**Kick-off: benchtop liquid handling workstation**

Small biology labs still fill 96-well plates by hand, which is slow and uneven. They need a benchtop robot that pipettes with eight channels at once, under a swing-up hood. We plan 100 a year.

**Work**
- Six places for ANSI/SLAS labware (127.76 x 85.48 mm). The head serves every column of a 96-well plate, 9 mm pitch, in all six.
- Fitted tips reach the floor of a place and pass over labware 60 mm high.
- Each channel draws 5 to 200 µl with 20 µl of air behind it; error at 20 µl under 5%.
- Standard 200 µl tips: 51 mm long, 5.2 mm bore at the collar. Each needs 10 N to seal and up to 60 N to break loose. In a rack they stand up to 0.8 mm off centre and 1 mm uneven in height. Used tips leave the machine untouched by hand.
- The head must not sink when power fails.

**Place**
- Closed: at most 620 wide, 520 deep, 600 mm high. It stands against a wall on a 700 mm deep bench, under a shelf at 850 mm, and must open there.
- At most 40 kg, for two people to lift.
- 15 to 35 °C; 100 to 240 V by C14 cord; USB type B.

**User**
- The hood opens with one hand, under 35 N, and stays where it is left. Life: 100,000 openings.
- A front plate can be swapped through an opening 100 mm high without lifting the hood.
- The axes stop when either is opened, even after a single fault.
- Everything inside, hood included, is wiped with 70% ethanol. A 50 ml spill must not reach the mains parts.
- Safety to IEC 61010-1.

We are an instrument maker with machining, sheet metal, electronics and assembly. Our suppliers cover castings, mouldings, forgings, extrusions, printed parts, springs, plastics fabrication and coatings.

The designer's answer:

## Eight tips make the big forces

A tip needs 10 N to seal. I aim for 12 to 15 N, so a column pushes the head up with 8 x 15 = 120 N. Breaking eight tips loose together would take 8 x 60 = 480 N. These two cases size the machine; carrying liquid needs almost nothing.

## Six plates inside 620 x 520 mm

The nests stand two wide and three deep, at 138 x 90.5 mm pitch, with the waste opening on the left. The X rail lies on the rear wall, and an arm reaches forward over the deck.

| Choice | Taken | Alternative, and why it loses |
|---|---|---|
| Deck | 2 wide, 3 deep | 3 wide adds 138 mm: 596 + 138 = 734 mm, over 620 |
| Front-to-back motion | head moves on the arm | a moving deck sweeps 271 + 181 = 452 mm; with the 92 mm tower, 544 mm, over 520 |
| Support | arm held at the rear | a bridge needs a front rail; the nests start 6 mm from the front edge, so it would cross the user's way in |
| X drive | belt, 60 mm a turn | a 5 mm lead screw needs 64 turns for 320 mm, the belt 5.3 |
| Tip ejection | two tips at a time | all at once: 480 N, about 240 mN·m at the pump screw; the motor holds 120 |
| Hood balance | torsion springs in the pivots | a counterweight 100 mm behind the pivots weighs about 9.5 kg: 44 kg in all, over 40 |

Wall and base plate are 8 and 6 mm aluminium. In steel their 2,300 cm³ would add about 12 kg, again over 40.

## An arm held at one end

At the front nests the cones are 242 mm ahead of the X rail's balls: 120 N x 242 mm = 29 N·m. The wide rail has its ball rows 42 mm apart, so each carries about 690 N. Rows 15 mm apart would carry 1.9 kN.

The arm is a channel, 36 x 120 mm, with a 6 mm web and 8 mm flanges. The Y rail and its screw lie inside. Bending stress is 27 N·m / 39,500 mm³ = 0.7 MPa. Twist is its weak side: with 120 N about 80 mm from the shear centre, an open channel turns up to 0.25°. That comes with access to the rail and stays open: at the cones, 130 mm lower, it is 0.6 mm sideways. It must be measured, and if tips seat askew the channel needs thicker walls.

Z has a Tr8 x 2 screw. Its thread rises 5.2°, a slope of 0.09, below a friction of about 0.15, so the head should stay up unpowered. Pressing 120 N takes about 100 mN·m from a 260 mN·m motor.

## Seating, drawing and dropping

Each cone slides in an O-ring and yields 1.5 mm against its own spring, so high and low tips seat alike. Its 3 mm nose enters a 5.2 mm bore that stands (5.2 - 3) / 2 = 1.1 mm off.

Eight 3 mm pistons hang in one bar. A 36 mm stroke sweeps 7.07 x 36 = 254 µl. A full motor step moves 0.005 mm, or 0.035 µl; 4 mm pistons would shorten the stroke but make that 0.063 µl. A sprung two-part nut takes out backlash.

Below zero the same bar runs on 11 mm and pushes two rods and the ejector plate down 10.5 mm. The plate's underside is stepped by 0.5 mm, so the tips break loose in pairs with 120 N. It pushes them 7.5 to 9 mm, off their 7 mm seats. One motor thus does both jobs.

## A hood that stays put

Two springs give 4.4 N·m each when shut, against an estimated 9.3 N·m of weight. Friction washers hold the difference: 4 faces x 250 N x 15.6 mm x 0.25 = 3.9 N·m. The springs have 7.25 turns of 4.25 mm wire, in caps 41 mm high. Wire of 3.5 mm would need only 3.25 turns and 20 mm caps, but its coils would see 32 x 4,400 / (π x 3.5³) = 1,045 MPa, by estimate too much for 100,000 openings. Pins in curved slots stop the hood at 85°.

The lower front pane is a sash that slides up 32° on a 242.5 mm radius, 135 mm along the curve. Sprung pads brake it.

The panes are 3 mm PETG, draped hot. Glass would add about 1.3 kg to the hood, and acrylic does not stand ethanol. PETG scratches sooner, and bent samples need a wipe test before release.

## Hands and spills

A magnet in the sash holds two reed switches closed, one for each interlock channel. Lifting hood or sash takes it away.

The waste collar stands 31 mm above the deck and is sealed into the base plate, as are wall and reeds. The pan has drain holes, and the supply stands on 10 mm risers. Shell, base plate and supply are bonded to earth.

## Making a hundred a year

Only the arm gets a die: it is one constant section, 24 m a year. The rest is cut and formed from stock. Outer cut edges are broken by 0.3 mm before any coating, as sharp ones would cut a hand.

| Pieces | Material | Process and what it asks |
|---|---|---|
| Pan, shell, top box, back cover, chain bracket | steel DC01 | laser, fold, powder coat; inner radius of one thickness |
| Lamp shade | aluminium 5052-H32 | the same |
| Chute, mast, grip; ledges | stainless 304; magnetic 430 | laser, fold |
| Clamp back, seal plate, comb, cone plate | stainless 304 | laser cut flat, tumbled |
| Collar | stainless 304 | sawn box tube, mitred |
| Base plate, deck, wall, posts | aluminium 6061-T6 | milled from plate, jig drilled; round inside corners |
| Nests, bezel, saddle, knee, belt clamp, spacer, nut lug, Y motor plate, slide and head plates, Z and head shelves, pivot blocks | aluminium 6061-T6 | milled from block |
| Arm | aluminium 6063-T6 | extruded, sawn, ends milled |
| Pillars, risers, cross bar | aluminium 6061-T6 | sawn bar |
| Cylinder block, end stops, arm cap | acetal | milled |
| Drive bar; ejector | brass C360; stainless 304 | milled |
| Cones, pistons; rods, axles | stainless 316; 303 | turned; pistons and axles ground |
| Pivot caps; glands; pads | aluminium 6061-T6; acetal; phenolic laminate | turned; spring wells in the caps milled with a long 6 mm cutter |
| Hood frames | aluminium 6061-T6 | laser cut, bush seat reamed |
| Tracks; friction washers | ABS; phenolic laminate | routed |
| Roof, pane, sash | PETG | routed, draped hot; room to grow |
| Small springs; hood springs | stainless 304; spring steel | coiled; hood springs stress relieved |
| Controller board | FR4 | etched, placed, soldered |

**Bought:** rails, motors with screws, belt and pulleys, drag chains, 24 V supply, inlet, fan, display, switches, sensors, lamp, magnets, seals, disc springs, feet and fasteners.

## Order of assembly

1. Pan with supply, pillars and feet; then the fitted shell.
2. Base plate with wall and posts; board, pivot blocks, X rail, motor and belt.
3. Arm with its Y drive, on the X carriage; top box, slide and Z rail.
4. Head plate, cylinder block with its pistons, shelf and motors; then knee and belt clamp.
5. Deck, nests and collar.
6. Hood; its caps and springs go on with it held open, where the springs are nearly slack.
7. Back cover.

## Check against the brief

Not in the model yet: the distance pieces on the back, a slimmer nose or closer nest for off-centre tips, more friction in the hood's pivots, and the board's circuit.

| Target | Verdict |
|---|---|
| Closed size | met without the distance pieces of the next row: 596 x 465 x 544 mm; missed with them, at 620 mm deep |
| 700 mm bench, 850 mm shelf | missed: with the machine pushed against the wall the hood cannot open, as it needs about 155 mm behind it. Distance pieces on the back must keep that gap; as 465 + 155 = 620 mm is over the 520 mm allowed closed, the buyer is asked whether they may stand out that far. Depth and height are met: the hood sweeps about 620 mm front to back and 740 mm high |
| 40 kg | met: 34.2 kg |
| Every column, six places | met: 3.5 mm to spare in Y, 4.5 mm in X |
| Floor and 60 mm labware | met: tip ends travel from 1 mm below the nest floor to 73 mm above |
| 200 + 20 µl | met: 254 µl |
| 5 µl draw; 5% at 20 µl | to be tested |
| Tips off centre, uneven | uneven height met: the cones yield 1.5 mm, over the 1 mm asked; off centre missed: 0.8 mm and the rack's play in its nest, (86.2 - 85.48) / 2 = 0.36 mm, make 1.16 mm before any positioning error, and the nose allows 1.1 mm. The nose must be slimmer or the nest closer, then tested |
| Sealing and ejection forces; used tips leave by the chute | to be tested |
| Head stays up | to be tested with the screw greased, since grease brings the friction down toward the slope of 0.09; if the head sinks, Z needs a finer screw or a brake |
| Hood under 35 N, stays | to be tested; by estimate 30 N to start |
| 100,000 openings | to be tested: the spring coils see 32 x 4,400 / (π x 4.25³) = 584 MPa, their bends up to 1.3 times that, 760 MPa. The wire breaks at about 1,700 MPa and by estimate stands half of that, 850 MPa, for so many cycles. With one spring broken, 4.4 + 3.9 = 8.3 N·m stand against 9.3 and the hood can sink onto a hand: the bends need a life test before release, and the springs stay a service part. The washers also need more friction, over 9.3 - 4.4 = 4.9 N·m, worked out for the whole swing and against the 35 N |
| 100 mm front opening | met: about 120 mm above the deck |
| Axes stop, even after a single fault | not shown: two reed channels reach the board, but the circuit by which either one cuts the motors must be drawn, then tested fault by fault |
| Ethanol | met on nests and cones, being anodised aluminium and stainless 316; to be tested on the draped PETG, the painted deck, wall, posts, top box, chain bracket and lamp shade, and the ABS tracks |
| 50 ml spill | to be tested |
| 15 to 35 °C | to be tested |
| Mains and USB | mains met: C14 inlet, supply for 100 to 240 V; USB not shown: the back cover has its opening, but the program leaves out the board's circuit |
| IEC 61010-1 | to be tested |
| 100 a year | not shown: the processes above suit it, but the hours have to be worked out; not costed |

design.py (build123d, millimetres) builds the pieces and their assembly, and ends with product, the parts list, where each made piece names the folder of its shop programs. Its other words: bodies: what moves as one, the first standing still; joins: how the copies of a body hold; joints: a tree, each at 0 in the pose drawn; after: joints that move first; holds_by: the pair that keeps a setting, or hand, or load; loose: taken away before the rest moves; stops: copies that meet at the end of a range; couples: gears, screws, belts and cables; followers: pushed along until they touch; springs: their two ends; order: each copy with the way it comes from, and how far; show: about six seconds of the product at work; comes_out: pulls right out; pushed: stays until it is moved on; in_place: wound, tied or threaded where it sits; yearly: how many are made in a year; spec: the ratings, loads, sizes and flows of such a product; harnesses: wires and cables with their ends, holds and runs, cut to length. Part 1 of 4:

FILE: design.py
"""Benchtop liquid handling workstation: an eight-channel pipetting head on three axes, under a swing-up hood."""
from collections import namedtuple
from math import asin, cos, degrees, radians, sin, tan

from build123d import *


WAY = {"+X": (1, 0, 0), "-X": (-1, 0, 0), "+Y": (0, 1, 0), "-Y": (0, -1, 0), "+Z": (0, 0, 1), "-Z": (0, 0, -1)}
PITCH = {2.5: 0.45, 3: 0.5, 4: 0.7, 5: 0.8, 6: 1, 8: 1.25, 10: 1.5}  # ISO metric coarse threads
CLEAR = {2.5: 2.9, 3: 3.4, 4: 4.5, 5: 5.5, 6: 6.6}  # ISO 273 clearance holes
CLINCH = {3: 4.2, 4: 5.4}  # holes for self-clinching nuts
CUT = Mode.SUBTRACT


def grid(firsts, seconds):
    return [(a, b) for a in firsts for b in seconds]


def about(middle, width):
    return middle - width / 2, middle + width / 2


def square(middle, a, b):
    return grid(about(middle[0], a), about(middle[1], b))


def row(middle, pitch, count):
    return [middle + pitch * (k - (count - 1) / 2) for k in range(count)]


def polar(radius, angle, middle=(0, 0)):
    return middle[0] + radius * cos(radians(angle)), middle[1] + radius * sin(radians(angle))


def on(side, level, spots):
    """Places on a face that looks toward side; each spot gives the two other coordinates."""
    k = "XYZ".index(side[1])
    x, y, z = WAY[side]
    return [Plane((*s[:k], level, *s[k:]), x_dir=(abs(z) - y, x, 0), z_dir=(x, y, z)).location for s in spots]


def both(x, spots):
    """The same places on the left and on the right, looking outward."""
    return on("-X", -x, spots) + on("+X", x, spots)


# Base
HALF, DEPTH = 235, 388
SHEET, THIN = 2, 1.5
SKIRT_Z, PAN_Z, SHELL_Z, LEDGE_Z, PLATE_Z, DECK_Z = 12, 15, 108, 111, 114, 119
ARCH_HALF, ARCH_Z = 168, 58
PILLARS = grid((-212, 212), (24, 364))
PILLAR_FLATS, PILLAR_H, PILLAR_TAP, FOOT_BUSH = 17, SHELL_Z - PAN_Z - 2 * SHEET, 19, (12, 6.4, 6)
LEDGE_Y, LEDGE_L, LEDGE_W = 192, 392, 25
LEDGE_SCREWS = grid(row(LEDGE_Y, 112, 4), [96])
VENTS, SWITCH, FAN = grid([261], (22, 33, 73, 84)), (262, 53), (202, 53)
FAN_SCREWS = square(FAN, 50, 50)
WASTE, COLLAR, COLLAR_Z = (-133, 113), (60, 80), (102, 150)
COLLAR_MITRE = 7  # the collar dips into the chute and closes its upper end
CHUTE_W, CHUTE_T, CHUTE_SLOPE, CHUTE_Z = COLLAR[1] + 2, 1, 31, (18, 77)
CHUTE_SCREWS = grid(about(WASTE[1], CHUTE_W + 15), (30, 70))
SCREEN, BEZEL, DISPLAY, TOGGLE = (172, 70), (68, 72, 12), (46, 60, 10), (131, 69)
BEZEL_SCREWS, FOAM_T = square((0, 0), 58, 50), 0.7
INLET, REED = (-120, 62), (-180, 14)
REEDS = grid(about(REED[0], 16), [REED[1]])  # one for each channel of the interlock
DRAINS = grid((-200, -70), (58, 170))
PAN_EARTHS, SHELL_EARTH, PLATE_EARTH = [(-70, 345), (-40, 345)], (-30, 70), (-204, 326)  # studs on spots left bare
SUPPLY, SUPPLY_SCREWS, RISER = (70, 270), grid((-39, 39), [0]), (20, 90, 10)  # risers keep the supply off a wet floor
DUCT = (-165, 338)

# Inside each bought switch, a sprung plunger in the lever's tail snaps over the ridge of the contact blade
Click = namedtuple("Click", "tilt ridge trunnions tail plunger spring")  # tilt each way; ridge under the pivot; then across, (wire,) long
ROCKER_CLICK = Click(10, 9.5, (2, 13.8), (4.6, 8), (2.9, 5.5), (2.9, 0.4, 6))
TOGGLE_CLICK = Click(9, 11, (0.8, 4.1), (2, 9.5), (1.4, 5), (1.4, 0.25, 6))
CLICKS = {"Rocker": ROCKER_CLICK, "Toggle": TOGGLE_CLICK}
BLADE_SLOPE, BLADE_T, PLUNGER_TRAVEL = 15, 0.3, 0.8
CLICK_PLAY, CHAMBER_TOP, TOGGLE_PIVOT = 0.06, -5, 2.5

# Deck: nests to ANSI/SLAS 1, wells and cones to ANSI/SLAS 4
NESTS = grid((0, 138), row(141.5, 90.5, 3))
NEST, POCKET, NEST_FLOOR, LEAD_IN = (134, 90, 11.5), (128.4, 86.2), 7.5, 1
NEST_SCREWS = grid((-45, 45), [0])
DECK_SCREWS = grid((-195, 217), (45, 270))
FOOTPRINT, WELL_PITCH = (127.76, 85.48), 9

# Tower
INNER, POST_Y, WALL_Y, TOWER_Z = 225, (296, DEPTH - THIN), (300, 308), 470
POST_FEET, WALL_FEET = (318, 374), grid((-150, 0, 150), [304])
POST_FOOT_X, POST_TOP, COVER_SCREWS = 229, (304, 450), (150, 430)
BOX_X, BOX_Y, BOX_Z = -180, 255, 388
BOX_SCREWS, BOX_HOLES = [(-168, 442), (-125, 463), (215, 463)], [(-153, 396)]
RECESS = 1
BOARD, BOARD_AT, USB_X = (180, 66, 1.6), (-30, 352, PLATE_Z + 10), 62
BOARD_HOLES = square((0, 0), 170, 56) + [(-14, 28), (4, -28)]
GANTRY_PORT, LAMP_PORT = (-167, 402), (345, 378)

# Nets at the board's sockets, pin by pin
COILS = ("A1", "A2", "B1", "B2")
SOCKETS = {"J1": ["VIN", "GND"], "J2": ["+24V", "GND", "GUARD", "HOOD_A", "GUARD", "HOOD_B", "+5V", "TX", "RX", "GND", "+24V", "LAMP"], "J5": ["LAMP", "GND"],
           **{ref: [net for a in axes for net in [a + coil for coil in COILS] + ["+8V", a + "_HOME"]] for ref, axes in (("J3", "YZP"), ("J4", "X"))}}

# X axis
X_RAIL_L, X_RAIL_Z, X_CAR = 416, 260, -138
WIDE_RAIL, WIDE_CAR_L, WIDE_CAR_HOLES = (42, 9.5), 55, (20, 45)
X_RAIL_SCREWS = grid(row(0, 40, 10), about(X_RAIL_Z, 23))
STOP = (16, 38, 20)
STOPS = grid(about(0, X_RAIL_L + STOP[0]), [X_RAIL_Z + 3])
STOP_SCREWS = grid([0], (-9, 9))
BELT_Y, BELT_Z, DRIVE_X, IDLER_X = 280, 218, 203, -217
PULLEY_R, PULLEY_TRAVEL, BELT_PITCH = 9.3, 60, 2  # GT2, 30 teeth
BELT_T = 0.7
X_MOTOR_SCREWS = square((DRIVE_X, BELT_Z), 31, 31)  # NEMA 17
SADDLE_X, SADDLE_Y = (-204, -108), (276, 284)
SADDLE_SCREWS = square((X_CAR, X_RAIL_Z), *WIDE_CAR_HOLES)
JAW_X, JAW_Y, JAW_T, TOOTH_GAP = (-198, -170), (266, SADDLE_Y[1]), 4, (1.3, 0.9)
RIB_Z, GROOVES = BELT_Z + PULLEY_R, row(sum(JAW_X) / 2, BELT_PITCH, 13)
JAW_Z = RIB_Z + BELT_T - 0.1
KNEE_Z = JAW_Z + SHEET
KNEE_SCREW, KNEE_BOLTS, CLAMP_SCREWS = (-184, 241), grid([-166], (200, 245)), grid((-193, -175), [271])
MAST_SCREWS = grid([-126], (346, 362))
X_SENSOR = (201, 332)
SENSOR_GAP, TARGET_D = 0.5, 6  # home sensors are locked on the bench; the gap is set by key at the steel target screw
X_TARGET_H = 4  # keeps the passing saddle out of the sensor's range

# Y axis
ARM_X, ARM_Y, ARM_Z, WEB_X, FLANGE = (-196, -160), (33, SADDLE_Y[0]), (250, 370), -190, 8
ARM_L = ARM_Y[1] - ARM_Y[0]
ARM_GROOVES = row(331, 4.5, 8) + row(265, 4.5, 3) + [355]
ARM_SCREWS = grid((-190, -170), (ARM_Z[0] + FLANGE / 2, ARM_Z[1] - FLANGE / 2))
Y_RAIL, Y_RAIL_L = (sum(ARM_Y) / 2, 289), ARM_L - 3
Y_RAIL_SCREWS = grid(row(Y_RAIL[0], 40, 6), about(Y_RAIL[1], 23))
Y_SCREW, Y_LEAD, Y_MOUNT, Y_SENSOR = (-175, 335), 5, (237, 243), (-175, 355)
Y_MOUNT_SCREWS = grid((-185, -165), [sum(Y_MOUNT) / 2])
CHAIN_H, CHAIN_W, CHAIN_HOLES = 14, 18, grid((6, 14), [0])
X_CHAIN, Y_CHAIN = (22, 266, BOX_Z + THIN), (-183, 232, ARM_Z[1])
X_RUNS, Y_RUNS = (26, 18, 178), (144, 25, 102)  # lower run, bend radius, upper run
X_CHAIN_END, Y_CHAIN_END = [(lower - upper, 0, 2 * radius + CHAIN_H + 1) for lower, radius, upper in (X_RUNS, Y_RUNS)]

# Z axis and head: x and y count from the middle of the row of cones
HEAD_X, HEAD_Y = -124, 203
Y_CAR = 13
SLIDE_X, SLIDE_Z = (-35, -29), (251, ARM_Z[1] + Y_CHAIN_END[2])
SLIDE_SCREWS = square((Y_CAR, Y_RAIL[1]), *WIDE_CAR_HOLES)
LUG_Y, LUG_SCREWS = (-8, 0), grid([-4], (326, 350))
Z_RAIL, Z_RAIL_L, Z_CAR, Z_CAR_L, Z_TRAVEL = (-12, 318), 115, 291, 45, 74
Z_RAIL_SCREWS, Z_STOPS = grid([Z_RAIL[0]], row(Z_RAIL[1], 25, 5)), grid([Z_RAIL[0]], about(Z_RAIL[1], Z_TRAVEL + Z_CAR_L + 4))
Z_SCREW, Z_LEAD, Z_SHELF, NUT_ROOM = (-7, -46), 2, (385, 393), (25, 3)
Z_SHELF_SCREWS = grid((-55, -39, -22), [sum(Z_SHELF) / 2])
CARRIER_SCREWS = grid([sum(SLIDE_X) / 2], (-32, -10))
BACK_X, BACK_SCREWS = (-16, -10), square((Z_RAIL[0], Z_CAR), 20, 20)
BLOCK_X, BLOCK_HALF, BLOCK_Z, BLOCK_CORNER = (BACK_X[1], 16), 39, (194, 244), 3
BLOCK_SCREWS, BLOCK_DOWELS, DOWEL_D = grid((-18, 18), (226, 238)), grid((-9, 9), [229]), 5
CHANNELS = grid([0], row(0, WELL_PITCH, 8))
CONE_Z, CONE_END, CONE_TAPER, CONE_L = 179.5, 4.75, 0.07, 10  # tip cone 200
NOSE_D, NOSE_L, CONE_BORE, CONE_HOLE = 3, 1.5, 2, 6  # the nose finds a tip that stands 1.1 off
SOCKET_D, SOCKET_DEEP, STEM_D, STEM_TOP, CONE_FLANGE = 7, 16, 5, 19, 3  # from the block's underside
CONE_PLAY, CONE_LIFT, STEM_CORD = 0.05, 1.5, 1.2  # each cone yields at 12 to 15 N
CONE_SCREWS = square((0, 0), 12, 36)
PISTON_D, PISTON_L, PISTON_HEAD, PISTON_NECK, NECK_L = 3, 65, 2, 2, 1.6
CYLINDER_D, PISTON_ROOM = PISTON_D + 0.3, 26.5  # the cylinder runs on into the cone
CUSHION_H = 0.8  # a squeezed 1 mm O-ring keeps each piston's head on the comb
SEAL_D, SEAL_DEEP, SEAL_CORD, GLAND_H = 5.5, 7, 1.5, 1.5  # a sprung gland keeps each O-ring on its seat
SEAL_GLAND, CONE_GLAND = (SEAL_D - 0.1, PISTON_D + 0.2, GLAND_H), (SOCKET_D - 0.1, STEM_D + 0.1, GLAND_H)
SEAL_SPRING = (5.2, 0.5, SEAL_DEEP - SEAL_CORD - GLAND_H)  # across, wire, fitted length
CONE_SPRING = (6.7, 0.7, SOCKET_DEEP - STEM_CORD - GLAND_H - CONE_FLANGE)
KEEPER_SCREWS = grid([-5.5], (-27, 0, 27))
BAR_Z, STROKE, OVERRUN, P_LEAD = (262, 274), 36, 11, 1
P_SCREW, GUIDES, RODS = (10, 0), grid([10], (-24, 24)), grid([10], (-33.5, 33.5))
GUIDE_SEAT, NUT_L, P_NUT_L = 10, 8, 18
SHELF_Z = (BAR_Z[1] + STROKE, BAR_Z[1] + STROKE + 8)
SHELF_SCREWS = grid([sum(BACK_X) / 2], (-10, 5, 19))
EJECTOR_Z, EJECTOR_T, EJECT = BLOCK_Z[0] - SHEET, 4, OVERRUN - 0.5
EJECTOR_X = (BLOCK_X[0] - 1, BLOCK_X[1] + 1)
EJECTOR_STEPS = [(WELL_PITCH * (4 - k), 0.5 * k) for k in (1, 2, 3)]  # half width and depth
ROD_D, ROD_L, CLIP_GROOVE = 5, BAR_Z[0] - OVERRUN + EJECT - EJECTOR_Z, (4, 0.75)
CLIP_AT, SPRING_POCKET = ROD_L - 3, (7.4, 14)
EJECTOR_SPRING = (7, 0.6, EJECTOR_Z + CLIP_AT - BLOCK_Z[1] + SPRING_POCKET[1])
Z_SENSOR, P_SENSOR = (-8, -20), (19, -20)
TIP_L, TIP_SEAT = 51, 7  # tip 200
SPINDLES = {"Y": 216, "Z": 100, "Pump": 73}

# Screwed cable anchors, and the bridges to which the wires are tied at the chains' moving ends
MAINS_TIE, HINGE_TIE, SLIDE_TIE, HEAD_TIE = (-95, 285), (303, LAMP_PORT[1]), (-42, -5), (23, -48)
BOX_TIES, ARM_TIES = grid((-130, X_CHAIN[0] - 20), [X_CHAIN[1]]), [(-164.5, 269.5), (Y_CHAIN[0], Y_CHAIN[1] + 18)]
X_BRIDGE, Y_BRIDGE = (X_CHAIN[0] + X_CHAIN_END[0] - 7, X_CHAIN[1]), (Y_CHAIN[0], Y_CHAIN[1] - Y_CHAIN_END[0] + 7)

# Travels, from stop to stop
X_RANGE = (-X_RAIL_L / 2 - SADDLE_X[0], X_RAIL_L / 2 - SADDLE_X[1])
Y_RANGE = about(Y_RAIL[0] - HEAD_Y - Y_CAR, ARM_L - WIDE_CAR_L)
Z_RANGE = about(Z_RAIL[1] - Z_CAR, Z_TRAVEL)
X_TARGET = (X_SENSOR[0] - X_RANGE[1], X_SENSOR[1])

# Hood: y and z count from the axis of its curve, angles from +y over the top
HOOD_AXIS, PIVOT, LOBE_R = (178, 292), (162, 37), 41
SWING = 85  # the open hood's weight lies just behind the pivots
PIVOT_AT = (HOOD_AXIS[0] + PIVOT[0], HOOD_AXIS[1] + PIVOT[1])
FRAME_X, FRAME_T, FRAME_R = 251, 4, (225, 252)
BAND_R, BAND_W, BUMPER_H = sum(FRAME_R) / 2, FRAME_R[1] - FRAME_R[0], 3
TOE = 180 + degrees(asin((HOOD_AXIS[1] - LEDGE_Z - BUMPER_H - BAND_W / 2) / BAND_R))
STUDS = [polar(235.5, 180 + a) for a in (-42, -19, 0, 19, 42)]
TRACK_T, GROOVE_W, SASH_GROOVE, GROOVE_DEEP = 15, 3.4, 3.8, 7
GLASS, PANE_R, SASH_R = 3, 248, 242.5
ROOF_ARC, PANE_ARC, SASH_ARC, SASH_LIFT = (66, 131), (131, 180), (169, 223), 32
PEG_D, PEG_L = 8, 8
PEG = polar(SASH_R - SASH_GROOVE / 2 - PEG_D / 2, 174.5)  # backs the sash where it laps the pane
GLASS_HALF = FRAME_X - TRACK_T + GROOVE_DEEP - 1  # leaves the PETG room to grow
PAD_AT, PAD_BORE, PAD_L, PAD_FLOOR, PAD_POCKET = polar(SASH_R, 186), 11, 8, 2, 7.8  # sprung brake pads on the sash's edges
PAD_D, PAD_DEEP, PAD_SPRING = PAD_BORE - 0.15, FRAME_X - GLASS_HALF + 1.5, (7.5, 0.8, FRAME_X - GLASS_HALF - PAD_FLOOR)
CROSS_BAR, CROSS_R, CROSS_AT, CROSS_PITCH = (2 * (FRAME_X - TRACK_T), 25, 10), 234, 100, 16  # under the roof
CROSS_SCREWS = [polar(s, CROSS_AT + 90, polar(CROSS_R, CROSS_AT)) for s in about(0, CROSS_PITCH)]
CATCH_IN, CATCH_GAP = 7, 2  # a magnet in each track's toe pulls on the ledge with 10 N
CATCH = (polar(BAND_R, TOE)[0], LEDGE_Z + CATCH_GAP - HOOD_AXIS[1])
SHADE_AT, SHADE_SCREWS, SHADE_BEND = 124, (-137, 137), 27
GRIP_AT, GRIP_SCREWS, MAGNET_D, MAGNET_L = 220.5, (-115, 115), 10, 10
NYLON = (9, 4.3, 0.8)  # washers on the PETG
PIVOT_BLOCK_T, WASHER = 14, (44, 12.3, 2)
PIVOT_SCREWS, PIVOT_TIE = [(-22, -62), (22, -62), (36, -29)], (-36, -29)
PIN_R, PIN_D, PIN_SEAT = 15, 8, 7.99
DISC_H, DISC_SEAT = 0.7, (30, 10.5, 2.5)  # the disc spring as set, 1.15 when free, and its washer
CAP_D, CAP_H, CAP_TAP = 66, 41, 14
COIL_R, COIL_WIRE, COIL_PITCH, COIL_TURNS, COIL_Z = 25, 4.25, 4.55, 7.25, 3.5  # counterbalance, 4.4 N m a side when shut
LEG_R, LEGS, WOUND_UP = 7, (4, 7), SWING + 3
LEG_HOLE, LEG_HOLE_D = (COIL_R, LEG_R + 0.1), 5.1  # behind the pivot, the leg bears down on this hole's wall and lifts the hood
WELL_R, WELL_DEEP, TONGUE_W = (22, 29.5), 39, 9.65  # the spring's room in the cap
AXLE_D, AXLE, AXLE_KEY = 11.95, (13, 28, 23), 5  # thread in the cap, journal, thread for the nut; hexagon socket

HEAD, HOOD = Pos(HEAD_X, HEAD_Y), Pos(0, *HOOD_AXIS)


def moved(spots, *middles):
    return [(m[0] + a, m[1] + b) for m in middles for a, b in spots]


def radial(radius, angle, xs=(0,)):
    """Places on the hood's curve, looking outward."""
    return [Pos(x, *polar(radius, angle)) * Rot(X=angle - 90) for x in xs]


def flipped(places):
    return [place * Rot(X=180) for place in places]


# Features

def block(x, y, z, mode=Mode.ADD):
    with Locations((min(x), min(y), min(z))):
        Box(abs(x[1] - x[0]), abs(y[1] - y[0]), abs(z[1] - z[0]), align=Align.MIN, mode=mode)


def disc(d, low, high, mode=Mode.ADD):
    with Locations((0, 0, (low + high) / 2)):
        Cylinder(d / 2, high - low, mode=mode)


def drill(places, d, depth=None):
    with Locations(places):
        Hole(d / 2, depth)


def tap(places, d, depth):
    """A blind thread, with its core hole two pitches deeper."""
    drill(places, d, depth)
    drill(places, d - PITCH[d], depth + 2 * PITCH[d])


def sink(places, d):
    """Countersinks for ISO 10642 heads."""
    with Locations(places):
        CounterSinkHole(CLEAR[d] / 2, 1.12 * d, counter_sink_angle=90)


def counterbore(places, d, across, depth):
    with Locations(places):
        CounterBoreHole(CLEAR[d] / 2, across / 2, depth)


def hexagon(flats, low, high):
    with BuildPart() as p:
        with BuildSketch(Plane.XY.offset(low)):
            RegularPolygon(flats / 2, 6, major_radius=False)
        extrude(amount=high - low)
    return p.part


def folded(plane, corners, t, width):
    """Sheet folded along a middle line, with an inner radius of one thickness."""
    with BuildPart() as p:
        with BuildSketch(plane):
            with BuildLine():
                FilletPolyline(*corners, radius=1.5 * t)
            trace(line_width=t)
        extrude(amount=width / 2, both=True)
    return p.part


def sector(radius, thick, arc, x):
    """A strip that follows the hood's curve."""
    with BuildPart() as p:
        with BuildSketch(Plane.XY.rotated((arc[0], 0, 0))):
            with Locations((sum(x) / 2, radius)):
                Rectangle(x[1] - x[0], thick)
        revolve(axis=Axis.X, revolution_arc=arc[1] - arc[0])
    return p.part


def arc_slot(radius, start, end, width, middle=(0, 0), mode=Mode.ADD):
    SlotArc(Edge.make_three_point_arc(*[polar(radius, a, middle) for a in (start, (start + end) / 2, end)]), width, mode=mode)


# Base

def make_shell():
    top, x, y = SHELL_Z - SHEET / 2, HALF - SHEET / 2, DEPTH - SHEET / 2
    with BuildPart() as p:
        add(folded(Plane.XZ.offset(-DEPTH / 2), [(-x, SKIRT_Z), (-x, top), (x, top), (x, SKIRT_Z)], SHEET, DEPTH - 10))
        add(folded(Plane.YZ, [(SHEET / 2, SKIRT_Z), (SHEET / 2, top), (y, top), (y, SKIRT_Z)], SHEET, 2 * HALF - 10))
        for end, side in ((SHEET / 2, -x), (y, x)):  # the walls close the corners under the reliefs
            block((-HALF, HALF), about(end, SHEET), (SKIRT_Z, SHELL_Z - 2 * SHEET))
            block(about(side, SHEET), about(DEPTH / 2, DEPTH - 2 * SHEET - 0.6), (SKIRT_Z, SHELL_Z - 2 * SHEET))
        with BuildSketch(Plane.XY.offset(SHELL_Z)):  # service opening
            with Locations((0, 201)):
                RectangleRounded(392, 322, 10)
            with Locations(REED):
                SlotOverall(30, 12)
        extrude(amount=-SHEET, mode=CUT)
        with BuildSketch(Plane.XZ):
            with BuildLine():
                ThreePointArc((-ARCH_HALF, SKIRT_Z), (0, ARCH_Z), (ARCH_HALF, SKIRT_Z))
                Line((-ARCH_HALF, SKIRT_Z), (ARCH_HALF, SKIRT_Z))
            make_face()
            with Locations((SCREEN[0], SCREEN[1] + 14)):  # for the display's plug
                RectangleRounded(22, 14, 2)
        extrude(amount=-SHEET, mode=CUT)
        with BuildSketch(Plane.YZ.offset(-HALF)):
            with Locations(VENTS):
                SlotOverall(46, 4)
            for radius, angle in grid((13, 20, 27), (45, 135, 225, 315)):  # fan grille
                spoke = degrees(3 / radius)
                arc_slot(radius, angle + spoke, angle + 90 - spoke, 3.5, FAN)
        extrude(amount=SHEET, mode=CUT)
        block((-HALF, SHEET - HALF), about(WASTE[1], CHUTE_W + 5), (0, CHUTE_Z[1] + 1), CUT)
        block(about(INLET[0], 27.4), (DEPTH - SHEET, DEPTH), about(INLET[1], 31.4), CUT)
        drill(on("-X", -HALF, [SWITCH]), 15, SHEET)
        drill(on("-X", -HALF, FAN_SCREWS), CLEAR[5], SHEET)
        drill(on("-X", -HALF, CHUTE_SCREWS), CLINCH[3], SHEET)
        drill(both(HALF, LEDGE_SCREWS), CLINCH[4], SHEET)
        drill(on("+Y", DEPTH, [SHELL_EARTH]), 4, SHEET)
        drill(on("-Y", 0, moved(BEZEL_SCREWS, SCREEN)), CLEAR[3], SHEET)
        drill(on("-Y", 0, [TOGGLE]), 5.2, SHEET)
        drill(on("+Z", SHELL_Z, PILLARS), CLEAR[6], SHEET)
    return p.part


def make_pan():
    z = PAN_Z + SHEET / 2
    with BuildPart() as p:
        add(folded(Plane.YZ, [(5.5, ARCH_Z + 4), (5.5, z), (DEPTH - 4, z), (DEPTH - 4, 34)], SHEET, 2 * HALF - 6))
        drill(on("-Z", PAN_Z, PILLARS), CLEAR[6])
        drill(on("-Z", PAN_Z, moved(SUPPLY_SCREWS, SUPPLY)), CLEAR[3])
        drill(on("-Z", PAN_Z, PAN_EARTHS + DRAINS), 4)
        drill(on("-Z", PAN_Z, [MAINS_TIE]), 3)
        drill(on("-Y", 0, moved(BEZEL_SCREWS[::2], SCREEN)), 8, 10)  # for the key to the bezel's lower screws
    return p.part


def make_pillar():
    with BuildPart() as p:
        add(hexagon(PILLAR_FLATS, 0, PILLAR_H))
        tap(on("-Z", 0, [(0, 0)]) + on("+Z", PILLAR_H, [(0, 0)]), 6, PILLAR_TAP)
    return p.part


def make_riser():
    with BuildPart() as p:
        block(about(0, RISER[0]), about(0, RISER[1]), (0, RISER[2]))
        Hole(CLEAR[3] / 2)
    return p.part


def make_ledge():
    with BuildPart() as p:
        add(folded(Plane.XZ, [(SHEET / 2, -22), (SHEET / 2, -SHEET / 2), (LEDGE_W, -SHEET / 2)], SHEET, LEDGE_L))
        drill(on("-X", 0, moved(LEDGE_SCREWS, (-LEDGE_Y, -LEDGE_Z))), CLEAR[4])
    return p.part


def make_chute():
    low, top = CHUTE_Z
    slope = Plane(Pos(0, 0, low) * Rot(Y=-CHUTE_SLOPE))
    side, start, end = (CHUTE_W + CHUTE_T) / 2, 6, 161
    foot, heel, crest = [(v.X, v.Z) for v in map(slope.from_local_coords, [(start, 0, 2), (end, 0, 2), (end, 0, 7)])]
    with BuildPart() as p:
        add(folded(Plane(slope.location * Plane.YZ.offset((start + end) / 2).location), [(-side, 3), (-side, 0), (side, 0), (side, 3)], CHUTE_T, end - start))
        with BuildSketch(slope):  # lip
            RectangleRounded(40, CHUTE_W - 2 * CHUTE_T, 10)
        extrude(amount=CHUTE_T / 2, both=True)
        for s in (-1, 1):
            with BuildSketch(Plane.XZ.offset(s * side)):
                Polygon(foot, heel, crest, (45, crest[1]), (7, top), (1, top), (1, low + 7), align=None)
            extrude(amount=CHUTE_T / 2, both=True)
            add(folded(Plane.XY.offset((low + 7 + top) / 2), [(2, s * side), (-CHUTE_T / 2, s * side), (-CHUTE_T / 2, s * (side + 11.5))], CHUTE_T, top - low - 7))
        drill(on("+X", 0, moved(CHUTE_SCREWS, (-WASTE[1], 0))), CLEAR[3], CHUTE_T)
    return p.part


def make_collar():
    low, top = COLLAR_Z
    with BuildPart() as p:
        with BuildSketch(Plane.XY.offset(top)):
            RectangleRounded(*COLLAR, 2 * SHEET)
            offset(amount=-SHEET, mode=CUT)
        extrude(amount=-top)
        split(bisect_by=Plane(Pos(Z=low) * Rot(Y=COLLAR_MITRE)))
    return p.part


def make_bezel():
    with BuildPart() as p:
        with BuildSketch():
            RectangleRounded(*BEZEL[:2], 3)
            RectangleRounded(41, 55, 2.5, mode=CUT)
        extrude(amount=BEZEL[2])
        with BuildSketch():
            RectangleRounded(DISPLAY[0] + 0.4, DISPLAY[1] + 0.4, 2.5)
        extrude(amount=DISPLAY[2] + FOAM_T, mode=CUT)
        tap(on("-Z", 0, BEZEL_SCREWS), 3, 7.5)
    return p.part


def make_base_plate():
    with BuildPart() as p:
        block((-HALF, HALF), (0, DEPTH), (SHELL_Z, PLATE_Z))
        with BuildSketch(Plane.XY.offset(SHELL_Z)):
            with Locations(WASTE):
                RectangleRounded(COLLAR[0] + 0.4, COLLAR[1] + 0.4, 4)
            with Locations(DUCT):
                RectangleRounded(50, 40, 8)
        extrude(amount=PLATE_Z - SHELL_Z, mode=CUT)
        sink(on("+Z", PLATE_Z, PILLARS), 6)
        sink(on("-Z", SHELL_Z, WALL_FEET + grid((-POST_FOOT_X, POST_FOOT_X), POST_FEET)), 4)
        drill(on("+Z", PLATE_Z, DECK_SCREWS + [PLATE_EARTH]), 4)
        drill(on("+Z", PLATE_Z, moved(BOARD_HOLES, BOARD_AT)), 3)
        drill(on("+Z", PLATE_Z, REEDS), 5)
    return p.part


def make_deck():
    with BuildPart() as p:
        block((-229, 229), (5, POST_Y[0] - 1), (PLATE_Z, DECK_Z))
        fillet(p.edges().filter_by(Axis.Z), 3)
        with BuildSketch(Plane.XY.offset(PLATE_Z)):
            with Locations(WASTE):
                RectangleRounded(COLLAR[0] + 0.6, COLLAR[1] + 0.6, 4)
        extrude(amount=DECK_Z - PLATE_Z, mode=CUT)
        sink(on("+Z", DECK_Z, DECK_SCREWS), 4)
        drill(on("+Z", DECK_Z, moved(NEST_SCREWS, *NESTS)), 3)
        drill(on("+Z", DECK_Z, REEDS), CLEAR[6])
    return p.part


def make_nest():
    """SBS nest: eight fences with a lead-in; corners and the middles of the sides are open."""
    with BuildPart() as p:
        with BuildSketch():
            Rectangle(*NEST[:2])
        extrude(amount=NEST_FLOOR)
        with BuildSketch(Plane.XY.offset(NEST_FLOOR)):
            with GridLocations(88, 0, 2, 1):
                Rectangle(24, NEST[1])
            with GridLocations(0, 52, 1, 2):
                Rectangle(NEST[0], 18)
            Rectangle(*POCKET, mode=CUT)
        extrude(amount=NEST[2] - NEST_FLOOR)
        rim = Wire.make_rect(*POCKET, Plane.XY.offset(NEST[2]))
        chamfer(p.edges().filter_by(lambda e: rim.distance_to(e @ 0.5) < 0.01), LEAD_IN)
        sink(on("+Z", NEST_FLOOR, NEST_SCREWS), 3)
        drill(on("+Z", NEST_FLOOR, [(-55, 34)]), 3.4)  # marks well A1
    return p.part


# Tower

def make_wall():
    front = WALL_Y[0]
    with BuildPart() as p:
        block((-INNER, INNER), WALL_Y, (PLATE_Z, TOWER_Z))
        with BuildSketch(Plane.XZ.offset(-front)):  # shallow bays behind the deck and round the X sensor
            with Locations((0, PLATE_Z)):
                RectangleRounded(2 * INNER - 12, 124, 36)
            with Locations((INNER, 338)):
                RectangleRounded(118, 60, 11)
        extrude(amount=-RECESS, mode=CUT)
        with BuildSketch(Plane.XZ.offset(-front)):  # the idler shifts here to tension the belt
            with Locations((IDLER_X, BELT_Z)):
                SlotOverall(10, CLEAR[5])
        extrude(amount=front - WALL_Y[1], mode=CUT)
        drill(on("-Y", front, X_RAIL_SCREWS + BOX_SCREWS), 4)
        drill(on("-Y", front, moved(STOP_SCREWS, *STOPS)), 3)
        drill(on("-Y", front, [(DRIVE_X, BELT_Z)]), 22.1)
        counterbore(on("-Y", front, X_MOTOR_SCREWS), 3, 6.5, 3.5)
        drill(on("-Y", front, [X_SENSOR]), 5)
        drill(on("-Y", front, [GANTRY_PORT]), 16)
        tap(on("-Z", PLATE_Z, WALL_FEET), 4, 12)
        tap(both(INNER, [POST_TOP] + moved([PIVOT_TIE], PIVOT_AT)), 4, 13)
    return p.part


def make_post(side):
    with BuildPart() as p:
        block((side * INNER, side * HALF), POST_Y, (PLATE_Z, TOWER_Z))
        chamfer(p.edges().filter_by(Axis.X).sort_by(Axis((0, 0, 0), (0, 1, 1)))[-1], 2)
        drill(on("+X", side * HALF, [PIVOT_AT]), 12.5)
        drill(on("+X", side * HALF, moved(PIVOT_SCREWS, PIVOT_AT)), 4)
        drill(on("+X", side * HALF, [POST_TOP] + moved([PIVOT_TIE], PIVOT_AT)), CLEAR[4])
        tap(on("-Z", PLATE_Z, grid([side * POST_FOOT_X], POST_FEET)), 4, 12)
        tap(on("+Y", POST_Y[1], grid([side * POST_FOOT_X], COVER_SCREWS)), 4, 10)
        if side < 0:
            drill(on("-X", -HALF, [LAMP_PORT]), 14)
            drill(on("-X", -HALF, [HINGE_TIE]), 3)
    return p.part


def make_top_box():
    """Houses the X cable chain, which lies on its bottom flange."""
    y, left, right, floor = BOX_Y - THIN / 2, BOX_X + THIN / 2, HALF - THIN / 2, BOX_Z + THIN / 2
    with BuildPart() as p:
        add(folded(Plane.XY.offset((BOX_Z + 4 + TOWER_Z) / 2), [(left, WALL_Y[0]), (left, y), (right, y), (right, POST_Y[0])], THIN, TOWER_Z - BOX_Z - 4))
        add(folded(Plane.YZ.offset((left + right) / 2), [(y, BOX_Z + 10), (y, floor), (SADDLE_Y[0], floor)], THIN, HALF - BOX_X - 8))
        with BuildSketch(Plane.XZ.offset(-BOX_Y)):
            with Locations(grid([69], row(440, 14, 4))):
                SlotOverall(122, 6)
        extrude(amount=THIN, mode=CUT)
        drill(on("+Y", BOX_Y, BOX_SCREWS), CLEAR[4], THIN)
        drill(on("+Y", BOX_Y, BOX_HOLES), CLEAR[2.5], THIN)
        drill(on("-Z", BOX_Z, BOX_TIES), 3, THIN)
        drill(on("-Z", BOX_Z, moved(CHAIN_HOLES, X_CHAIN)), CLINCH[3], THIN)
    return p.part


def make_back_cover():
    y, z = DEPTH - THIN / 2, TOWER_Z + THIN / 2
    with BuildPart() as p:
        add(folded(Plane.YZ, [(y, PLATE_Z + 0.5), (y, z), (BOX_Y - THIN, z)], THIN, 2 * HALF))
        block((-HALF, BOX_X), (0, POST_Y[0]), about(z, THIN), CUT)
        with BuildSketch(Plane.XZ.offset(-DEPTH)):  # air outlet and USB type B port
            with Locations(grid((-110, 0, 110), row(270, 14, 5))):
                SlotOverall(80, 4)
            with Locations((BOARD_AT[0] + USB_X, BOARD_AT[2] + 7)):
                RectangleRounded(18, 17, 2)
        extrude(amount=THIN, mode=CUT)
        drill(on("+Y", DEPTH, grid((-POST_FOOT_X, POST_FOOT_X), COVER_SCREWS)), CLEAR[4], THIN)
    return p.part


def make_board():
    with BuildPart() as p:
        block(about(0, BOARD[0]), about(0, BOARD[1]), (0, BOARD[2]))
        drill(on("+Z", 0, BOARD_HOLES), 3.2)
    return p.part


# Gantry

def make_end_stop():
    with BuildPart() as p:
        block(about(0, STOP[0]), about(0, STOP[1]), (0, STOP[2]))
        counterbore(on("+Z", STOP[2], STOP_SCREWS), 3, 6.5, 6)
    return p.part


def make_saddle():
    """Rides on the X carriage and bears the arm."""
    with BuildPart() as p:
        block(SADDLE_X, SADDLE_Y, (231, ARM_Z[1]))
        drill(on("+Y", SADDLE_Y[1], [Y_SENSOR]), 12)  # for the sensor's plug
        sink(on("-Y", SADDLE_Y[0], SADDLE_SCREWS), 4)
        drill(on("+Y", SADDLE_Y[1], ARM_SCREWS), CLEAR[4])
        drill(on("+Y", SADDLE_Y[1], MAST_SCREWS + [KNEE_SCREW]), 4)
        drill(on("+Y", SADDLE_Y[1], [X_TARGET]), TARGET_D)
    return p.part


def make_knee():
    back = SADDLE_Y[0]
    with BuildPart() as p:
        with BuildSketch(Plane.XY.offset(KNEE_Z)) as plan:
            Polygon((-200, back), (-200, back - 10), (-172, back - 10), (-172, 188), (-154, 188), (-154, back), align=None)
            fillet(plan.vertices().sort_by_distance((-172, back - 10, 0))[0], 6)
        extrude(amount=ARM_Z[0] - KNEE_Z)
        counterbore(on("-Z", KNEE_Z, KNEE_BOLTS), 4, 8, 7.5)
        drill(on("+Y", back, [KNEE_SCREW]), CLEAR[4])
        tap(on("-Z", KNEE_Z, CLAMP_SCREWS), 3, 8)
    return p.part


def make_belt_clamp():
    """Its grooves take 13 of the belt's teeth."""
    with BuildPart() as p:
        block(JAW_X, JAW_Y, (JAW_Z - JAW_T, JAW_Z))
        block(JAW_X, SADDLE_Y, (RIB_Z, JAW_Z), CUT)
        with BuildSketch(Plane.XY.offset(RIB_Z)):
            with Locations(grid(GROOVES, [SADDLE_Y[0]])):
                RectangleRounded(TOOTH_GAP[0], 10, 0.5, align=(Align.CENTER, Align.MIN))
        extrude(amount=-TOOTH_GAP[1], mode=CUT)
        drill(on("+Z", JAW_Z, CLAMP_SCREWS), CLEAR[3])
    return p.part


def make_clamp_back():
    """Keeps the belt's teeth in the clamp."""
    with BuildPart() as p:
        block(JAW_X, JAW_Y, (JAW_Z, KNEE_Z))
        drill(on("+Z", KNEE_Z, CLAMP_SCREWS), CLEAR[3])
    return p.part


def make_mast():
    """Carries the moving end of the X cable chain"""
    y, z = SADDLE_Y[1] + THIN / 2, X_CHAIN[2] + X_CHAIN_END[2] + THIN / 2
    with BuildPart() as p:
        add(folded(Plane.YZ.offset(MAST_SCREWS[0][0]), [(y, 338), (y, z), (BOX_Y + 3, z)], THIN, 36))
        drill(on("-Y", SADDLE_Y[1], MAST_SCREWS), CLEAR[4])
        drill(on("+Z", z, moved(moved(CHAIN_HOLES, X_CHAIN), X_CHAIN_END)), CLEAR[3])
        drill(on("+Z", z, moved([(0, -3.5), (0, 3.5)], X_BRIDGE)), CLEAR[3])
    return p.part


def make_arm():
    """Ribbed channel, open toward the head; the Y rail and screw lie inside."""
    with BuildPart() as p:
        block(ARM_X, ARM_Y, ARM_Z)
        block((WEB_X, ARM_X[1]), ARM_Y, (ARM_Z[0] + FLANGE, ARM_Z[1] - FLANGE), CUT)
        for z in ARM_GROOVES:
            block(about(ARM_X[0], 2), ARM_Y, about(z, 2), CUT)
        drill(on("+X", WEB_X, Y_RAIL_SCREWS), 4)
        drill(on("+Z", ARM_Z[1], Y_MOUNT_SCREWS), CLEAR[3], FLANGE)
        drill(on("+Z", ARM_Z[1], [(Y_CHAIN[0], Y_CHAIN[1] - h) for h, _ in CHAIN_HOLES] + ARM_TIES), 3, FLANGE)
        drill(on("-Z", ARM_Z[0], KNEE_BOLTS), 4, FLANGE)
        tap(on("-Y", ARM_Y[0], ARM_SCREWS) + on("+Y", ARM_Y[1], ARM_SCREWS), 4, 10)
    return p.part


def make_arm_cap():
    """Stops the Y carriage and steadies the screw's free end."""
    with BuildPart() as p:
        block(ARM_X, (ARM_Y[0] - 8, ARM_Y[0]), ARM_Z)
        drill(on("+Y", ARM_Y[0], ARM_SCREWS), CLEAR[4])
        drill(on("+Y", ARM_Y[0], [Y_SCREW]), 5.2)
    return p.part


def make_y_motor_plate():
    with BuildPart() as p:
        block((WEB_X, ARM_X[1]), Y_MOUNT, (320, ARM_Z[1] - FLANGE))
        drill(on("-Y", Y_MOUNT[0], [Y_SCREW]), 22.1)
        counterbore(on("-Y", Y_MOUNT[0], square(Y_SCREW, 23, 23)), 2.5, 5.2, 3)  # NEMA 11
        drill(on("-Y", Y_MOUNT[0], [Y_SENSOR]), 5)
        tap(on("+Z", ARM_Z[1] - FLANGE, Y_MOUNT_SCREWS), 3, 7.5)
    return p.part


def make_nut_lug():
    x, z = Y_SCREW[0] - HEAD_X, Y_SCREW[1]
    with BuildPart() as p:
        block((x - 12, SLIDE_X[0]), LUG_Y, (321, 360))
        drill(on("-Y", LUG_Y[0], [(x, z)]), 8.2)
        drill(on("-Y", LUG_Y[0], [(x, Y_SENSOR[1])]), TARGET_D)
        drill(on("-Y", LUG_Y[0], grid([x], about(z, 14))), 3)
        tap(on("+X", SLIDE_X[0], LUG_SCREWS), 3, 7.5)
    return p.part


def make_spacer():
    with BuildPart() as p:
        block((WEB_X + 16 - HEAD_X, SLIDE_X[0]), about(Y_CAR, 36), about(Y_RAIL[1], 57))
        drill(on("+X", SLIDE_X[0], SLIDE_SCREWS), CLEAR[4])
    return p.part


def make_slide_plate():
    low, top = SLIDE_Z
    face = SLIDE_X[1]
    with BuildPart() as p:
        with BuildSketch(Plane.YZ.offset(SLIDE_X[0])):
            Polygon((-28, low), (32, low), (32, 320), (4, top), (-46, top), (-62, Z_SHELF[1]), (-62, 375), align=None)
        extrude(amount=face - SLIDE_X[0])
        sink(on("+X", face, SLIDE_SCREWS), 4)
        sink(on("+X", face, LUG_SCREWS) + on("-X", SLIDE_X[0], Z_SHELF_SCREWS), 3)
        drill(on("+X", face, Z_RAIL_SCREWS), 3)
        drill(on("+X", face, Z_STOPS), 4)
        tap(on("+Z", top, CARRIER_SCREWS), 3, 8)
    return p.part


def make_z_shelf():
    with BuildPart() as p:
        block((SLIDE_X[1], 14), (-67, -15), Z_SHELF)
        drill(on("-Z", Z_SHELF[0], [Z_SCREW]), *NUT_ROOM)
        drill(on("+Z", Z_SHELF[1], [Z_SCREW]), 22.1)
        drill(on("+Z", Z_SHELF[1], square(Z_SCREW, 31, 31)), CLEAR[3])  # NEMA 17
        drill(on("+Z", Z_SHELF[1], [Z_SENSOR]), 5)
        tap(on("-X", SLIDE_X[1], Z_SHELF_SCREWS), 3, 7.5)
    return p.part


def make_chain_bracket():
    x, z = ARM_X[0] - HEAD_X + 1, SLIDE_Z[1] + THIN / 2
    with BuildPart() as p:
        add(folded(Plane.XZ.offset(19), [(x, z - 18), (x, z), (SLIDE_X[1] + 2, z)], THIN, 42))
        drill(on("+Z", z, CARRIER_SCREWS + [(Y_CHAIN[0] - HEAD_X, Y_CHAIN[1] - Y_CHAIN_END[0] - HEAD_Y - h) for h, _ in CHAIN_HOLES]), CLEAR[3])
        drill(on("+Z", z, grid(about(Y_BRIDGE[0] - HEAD_X, 7), [Y_BRIDGE[1] - HEAD_Y])), CLEAR[3])
        drill(on("+Z", z, [SLIDE_TIE]), 3)
    return p.part


# Head

def make_head_plate():
    with BuildPart() as p:
        block(BACK_X, (-28, 24), (221, SHELF_Z[0]))
        counterbore(on("+X", BACK_X[1], BACK_SCREWS), 3, 6.5, 3)
        sink(on("-X", BACK_X[0], BLOCK_SCREWS), 3)
        drill(on("-X", BACK_X[0], BLOCK_DOWELS), DOWEL_D - 0.01)
        tap(on("+Z", SHELF_Z[0], SHELF_SCREWS), 3, 9.5)
    return p.part


def make_head_shelf():
    top = SHELF_Z[1]
    with BuildPart() as p:
        block((BACK_X[0], 30), (-60, 29), SHELF_Z)
        drill(on("+Z", top, [P_SCREW]), 22.1)
        counterbore(on("-Z", SHELF_Z[0], square(P_SCREW, 23, 23)), 2.5, 5.2, 3)  # NEMA 11
        drill(on("+Z", top, [Z_SCREW]), 10.4)
        drill(on("+Z", top, grid([Z_SCREW[0]], about(Z_SCREW[1], 16)) + [HEAD_TIE]), 3)
        drill(on("+Z", top, SHELF_SCREWS), CLEAR[3])
        drill(on("-Z", SHELF_Z[0], GUIDES), 4.1, 4.5)
        drill(on("+Z", top, [P_SENSOR]), 5)
        drill(on("+Z", top, [Z_SENSOR]), TARGET_D)
    return p.part


def make_cylinder_block():
    low, top = BLOCK_Z
    with BuildPart() as p:
        block(BLOCK_X, (-BLOCK_HALF, BLOCK_HALF), BLOCK_Z)
        fillet(p.edges().filter_by(Axis.Z), BLOCK_CORNER)
        drill(on("+Z", top, CHANNELS), CYLINDER_D)
        drill(on("+Z", top, CHANNELS), SEAL_D, SEAL_DEEP)
        drill(on("-Z", low, CHANNELS), SOCKET_D, SOCKET_DEEP)
        drill(on("-Z", low, CHANNELS), STEM_D, STEM_TOP + CONE_LIFT)
        drill(on("+Z", top, RODS), ROD_D + 0.2)
        drill(on("+Z", top, RODS), *SPRING_POCKET)
        drill(on("+Z", top, GUIDES), 3.95, GUIDE_SEAT + 0.6)
        tap(on("+Z", top, KEEPER_SCREWS) + on("-Z", low, CONE_SCREWS), 3, 9)
        drill(on("-X", BLOCK_X[0], BLOCK_SCREWS), 4, 7)
        drill(on("-X", BLOCK_X[0], BLOCK_DOWELS), DOWEL_D, 7)
    return p.part


def cone_outline():
    """Radius and height: nose, taper, neck, flange and stem."""
    seat = BLOCK_Z[0] - CONE_Z
    nose, neck = [(CONE_END + CONE_TAPER * z) / 2 for z in (NOSE_L, CONE_L)]
    flange, stem = (SOCKET_D - CONE_PLAY) / 2, (STEM_D - CONE_PLAY) / 2
    return [(NOSE_D / 2, 0), (nose, NOSE_L), (neck, CONE_L), (neck, seat), (flange, seat), (flange, seat + CONE_FLANGE),
            (stem, seat + CONE_FLANGE), (stem, seat + STEM_TOP - 0.8), (stem - 0.3, seat + STEM_TOP)]


def turned(outline):
    with BuildPart() as p:
        with BuildSketch(Plane.XZ):
            Polygon((0, outline[0][1]), *outline, (0, outline[-1][1]), align=None)
        revolve(axis=Axis.Z)
    return p.part


def make_cone():
    """Its stem slides in an O-ring, and a spring holds its flange on the cone plate."""
    with BuildPart() as p:
        add(turned(cone_outline()))
        Hole(CONE_BORE / 2)
        drill(on("+Z", cone_outline()[-1][1], [(0, 0)]), CYLINDER_D, PISTON_ROOM)
    return p.part


def make_cone_plate():
    with BuildPart() as p:
        block(BLOCK_X, (-BLOCK_HALF, BLOCK_HALF), (0, SHEET))
        fillet(p.edges().filter_by(Axis.Z), BLOCK_CORNER)
        drill(on("-Z", 0, CHANNELS + RODS), CONE_HOLE)
        drill(on("-Z", 0, CONE_SCREWS), CLEAR[3])
    return p.part


def make_piston():
    r, neck = PISTON_D / 2, PISTON_L - PISTON_HEAD
    with BuildPart() as p:
        add(turned([(r - 0.4, 0), (r, 1), (r, PISTON_L)]))  # with a lead-in for the seal
        disc(PISTON_D, neck - NECK_L, neck, CUT)
        disc(PISTON_NECK, neck - NECK_L, neck)
    return p.part


def make_keeper(comb):
    """Plain, it holds the seals' springs down; as a comb, it clamps the pistons' heads in the drive bar."""
    with BuildPart() as p:
        with BuildSketch():
            with Locations((-2.5, 0)):
                RectangleRounded(14, 76, 2)
            with Locations(KEEPER_SCREWS):
                Circle(CLEAR[3] / 2, mode=CUT)
            with Locations(CHANNELS):
                if comb:
                    SlotCenterPoint((4, 0), (0, 0), PISTON_NECK + 0.2, mode=CUT)
                else:
                    Circle(PISTON_D / 2 + 0.5, mode=CUT)
        extrude(amount=THIN)
    return p.part


def make_drive_bar():
    low, top = BAR_Z
    with BuildPart() as p:
        block((-9, 25), (-38, 38), BAR_Z)
        drill(on("-Z", low, CHANNELS), PISTON_D + 0.2, PISTON_HEAD + CUSHION_H)
        tap(on("-Z", low, KEEPER_SCREWS), 3, 8)
        drill(on("+Z", top, GUIDES[:1]), 4.05)
        drill(on("+Z", top, GUIDES[1:]), 4.2)
        drill(on("+Z", top, [P_SENSOR]), TARGET_D)
        drill(on("+Z", top, [P_SCREW]), 8.2)
        drill(on("+Z", top, grid([P_SCREW[0]], about(P_SCREW[1], 14))), 3)
    return p.part


def make_ejector():
    """Its stepped underside breaks the tips loose two at a time."""
    with BuildPart() as p:
        block(EJECTOR_X, (-BLOCK_HALF, BLOCK_HALF), (0, EJECTOR_T))
        fillet(p.edges().filter_by(Axis.Z), 2)
        for half, depth in EJECTOR_STEPS:
            block(EJECTOR_X, (-half, half), (0, depth), CUT)
        drill(on("-Z", 0, CHANNELS), CONE_HOLE)
        drill(on("-Z", 0, CONE_SCREWS), 6.5)
        sink(on("-Z", 0, RODS), 3)
    return p.part


def make_ejector_rod():
    with BuildPart() as p:
        disc(ROD_D, 0, ROD_L)
        disc(ROD_D, CLIP_AT, CLIP_AT + CLIP_GROOVE[1], CUT)  # groove for a DIN 6799 clip
        disc(CLIP_GROOVE[0], CLIP_AT, CLIP_AT + CLIP_GROOVE[1])
        tap(on("-Z", 0, [(0, 0)]), 3, 7)
    return p.part


def make_ring(outside, bore, height):
    """Washer, bush, sleeve or gland."""
    with BuildPart() as p:
        disc(outside, 0, height)
        Hole(bore / 2)
    return p.part


def make_spring(outside, wire, length):
    return make_ring(outside, outside - 2 * wire, length)


# Hood

def make_friction_washer():
    with BuildPart() as p:
        add(make_ring(*WASHER))
        drill(on("+Z", 0, [(0, PIN_R)]), PIN_D + 0.2)
    return p.part


def make_hood_spring(side):
    """One leg stands in the frame, the other hooks round the cap's tongue; shutting the hood winds it tighter."""
    with BuildPart() as p:
        with BuildLine():
            coil = Helix(COIL_PITCH, COIL_PITCH * COIL_TURNS, COIL_R, (0, 0, COIL_Z), lefthand=True)
            heel = TangentArc(coil @ 0, coil @ 0 + (0, LEG_R, -LEG_R), tangent=-(coil % 0))
            leg = Line(heel @ 1, heel @ 1 + heel % 1 * LEGS[0])
            hook = TangentArc(coil @ 1, coil @ 1 + (-LEG_R, LEG_R, 0), tangent=coil % 1)
            Line(hook @ 1, hook @ 1 + hook % 1 * LEGS[1])
        with BuildSketch(Plane(leg @ 1, z_dir=leg % 1)):
            Circle(COIL_WIRE / 2)
        sweep()
        if side < 0:
            mirror(about=Plane.YZ, mode=Mode.REPLACE)
    return p.part

def make_frame():
    inner, outer = FRAME_R
    front, back = polar(LOBE_R, 180, PIVOT), polar(LOBE_R, 0, PIVOT)
    corner = (back[0], 164)
    with BuildPart() as p:
        with BuildSketch(Plane.YZ):
            with BuildLine():
                CenterArc((0, 0), outer, 90, TOE - 90)
                TangentArc((0, outer), corner, tangent=(1, 0))
                Line(corner, back)
                ThreePointArc(back, polar(LOBE_R, 270, PIVOT), front)
                bow = CenterArc((0, 0), inner, TOE, 150 - TOE)
                crown = TangentArc(bow @ 1, (58, 159), tangent=bow % 1)
                TangentArc(crown @ 1, front, tangent=crown % 1)
                ThreePointArc(polar(inner, TOE), polar(BAND_W / 2, TOE + 90, polar(BAND_R, TOE)), polar(outer, TOE))
            make_face()
            arc_slot(PIN_R, 86, 90 + SWING - 0.7, PIN_D + 0.4, PIVOT, CUT)  # its end stops the open hood
        extrude(amount=FRAME_T / 2, both=True)
        drill(on("+X", 0, STUDS), CLEAR[6])
        drill(on("+X", 0, [PIVOT]), 14)
        drill(on("+X", 0, moved([LEG_HOLE], PIVOT)), LEG_HOLE_D)
    return p.part


def make_track(side):
    """The outer groove holds roof and pane; the sash slides in the inner one and stops at its ends."""
    face, inset, outward = -side * TRACK_T, 0.27, "+X" if side > 0 else "-X"
    with BuildPart() as p:
        with BuildSketch(Plane.YZ):
            arc_slot(BAND_R, ROOF_ARC[0] - 1, TOE, BAND_W)
        extrude(amount=face)
        with BuildSketch(Plane.YZ.offset(face)):
            arc_slot(PANE_R, ROOF_ARC[0], PANE_ARC[1], GROOVE_W)
            arc_slot(SASH_R, SASH_ARC[0] - SASH_LIFT + inset, SASH_ARC[1] - inset, SASH_GROOVE)
        extrude(amount=side * GROOVE_DEEP, mode=CUT)
        drill(on("+X", 0, STUDS), 6)
        drill(on("+X", 0, [PEG]), 4)
        pointed = turned([(0.5, -PAD_DEEP - 3), (PAD_BORE / 2, -PAD_DEEP), (PAD_BORE / 2, 0)])
        add(on(outward, 0, [PAD_AT])[0] * pointed, mode=CUT)
        sink(on(outward, 0, CROSS_SCREWS), 4)
        drill(on("-Z", CATCH[1], [(-side * CATCH_IN, CATCH[0])]), MAGNET_D + 0.2, MAGNET_L)
    return p.part


def make_cross_bar():
    """Carries the torque from one side of the hood to the other."""
    with BuildPart() as p:
        Box(*CROSS_BAR)
        tap(both(CROSS_BAR[0] / 2, grid(about(0, CROSS_PITCH), [0])), 4, 12)
    return p.part


def make_roof():
    with BuildPart() as p:
        add(sector(PANE_R, GLASS, ROOF_ARC, (-GLASS_HALF, GLASS_HALF)))
        drill(radial(PANE_R, SHADE_AT, SHADE_SCREWS), CLEAR[5], GLASS)
    return p.part


def make_pane():
    return sector(PANE_R, GLASS, PANE_ARC, (-GLASS_HALF, GLASS_HALF))


def make_sash():
    with BuildPart() as p:
        add(sector(SASH_R, GLASS, SASH_ARC, (-GLASS_HALF, GLASS_HALF)))
        drill(radial(SASH_R, GRIP_AT, GRIP_SCREWS), CLEAR[5], GLASS)
        drill(radial(SASH_R, GRIP_AT, [REED[0]]), MAGNET_D + 0.2, GLASS)
    return p.part


def make_pad():
    """Brakes the sash by its edge; a spring in its hollow presses it with 17 N."""
    with BuildPart() as p:
        disc(PAD_D, 0, PAD_L)
        disc(PAD_POCKET, PAD_FLOOR, PAD_L, CUT)
    return p.part


def make_grip():
    half = FRAME_X - TRACK_T - 3
    with BuildPart() as p:
        add(folded(Plane.YZ, [(5, THIN / 2), (-12, THIN / 2), (-12, 14)], THIN, 2 * half))
        with BuildSketch():
            with BuildLine():
                ThreePointArc((-125, 5), (0, 13), (125, 5))
                Line((-125, 5), (125, 5))
            make_face()
        extrude(amount=THIN)
        drill(on("-Z", 0, grid(GRIP_SCREWS, [0])), CLEAR[4])
    return p.part


def make_shade():
    knee = (-14, -THIN / 2)
    with BuildPart() as p:
        add(folded(Plane.YZ, [(13, -THIN / 2), knee, polar(56, 180 + SHADE_BEND, knee)], THIN, 320))
        drill(on("+Z", 0, grid(SHADE_SCREWS, [0])), CLEAR[4])
    return p.part


def make_pivot_block():
    with BuildPart() as p:
        block(about(0, 88), (-70, 38), (0, PIVOT_BLOCK_T))
        fillet(p.edges().filter_by(Axis.Z), 7)
        drill(on("-Z", 0, [(0, 0)]), 12)
        drill(on("-Z", 0, [(0, PIN_R)]), PIN_SEAT)
        counterbore(on("+Z", PIVOT_BLOCK_T, PIVOT_SCREWS + [PIVOT_TIE]), 4, 8, 5)
    return p.part
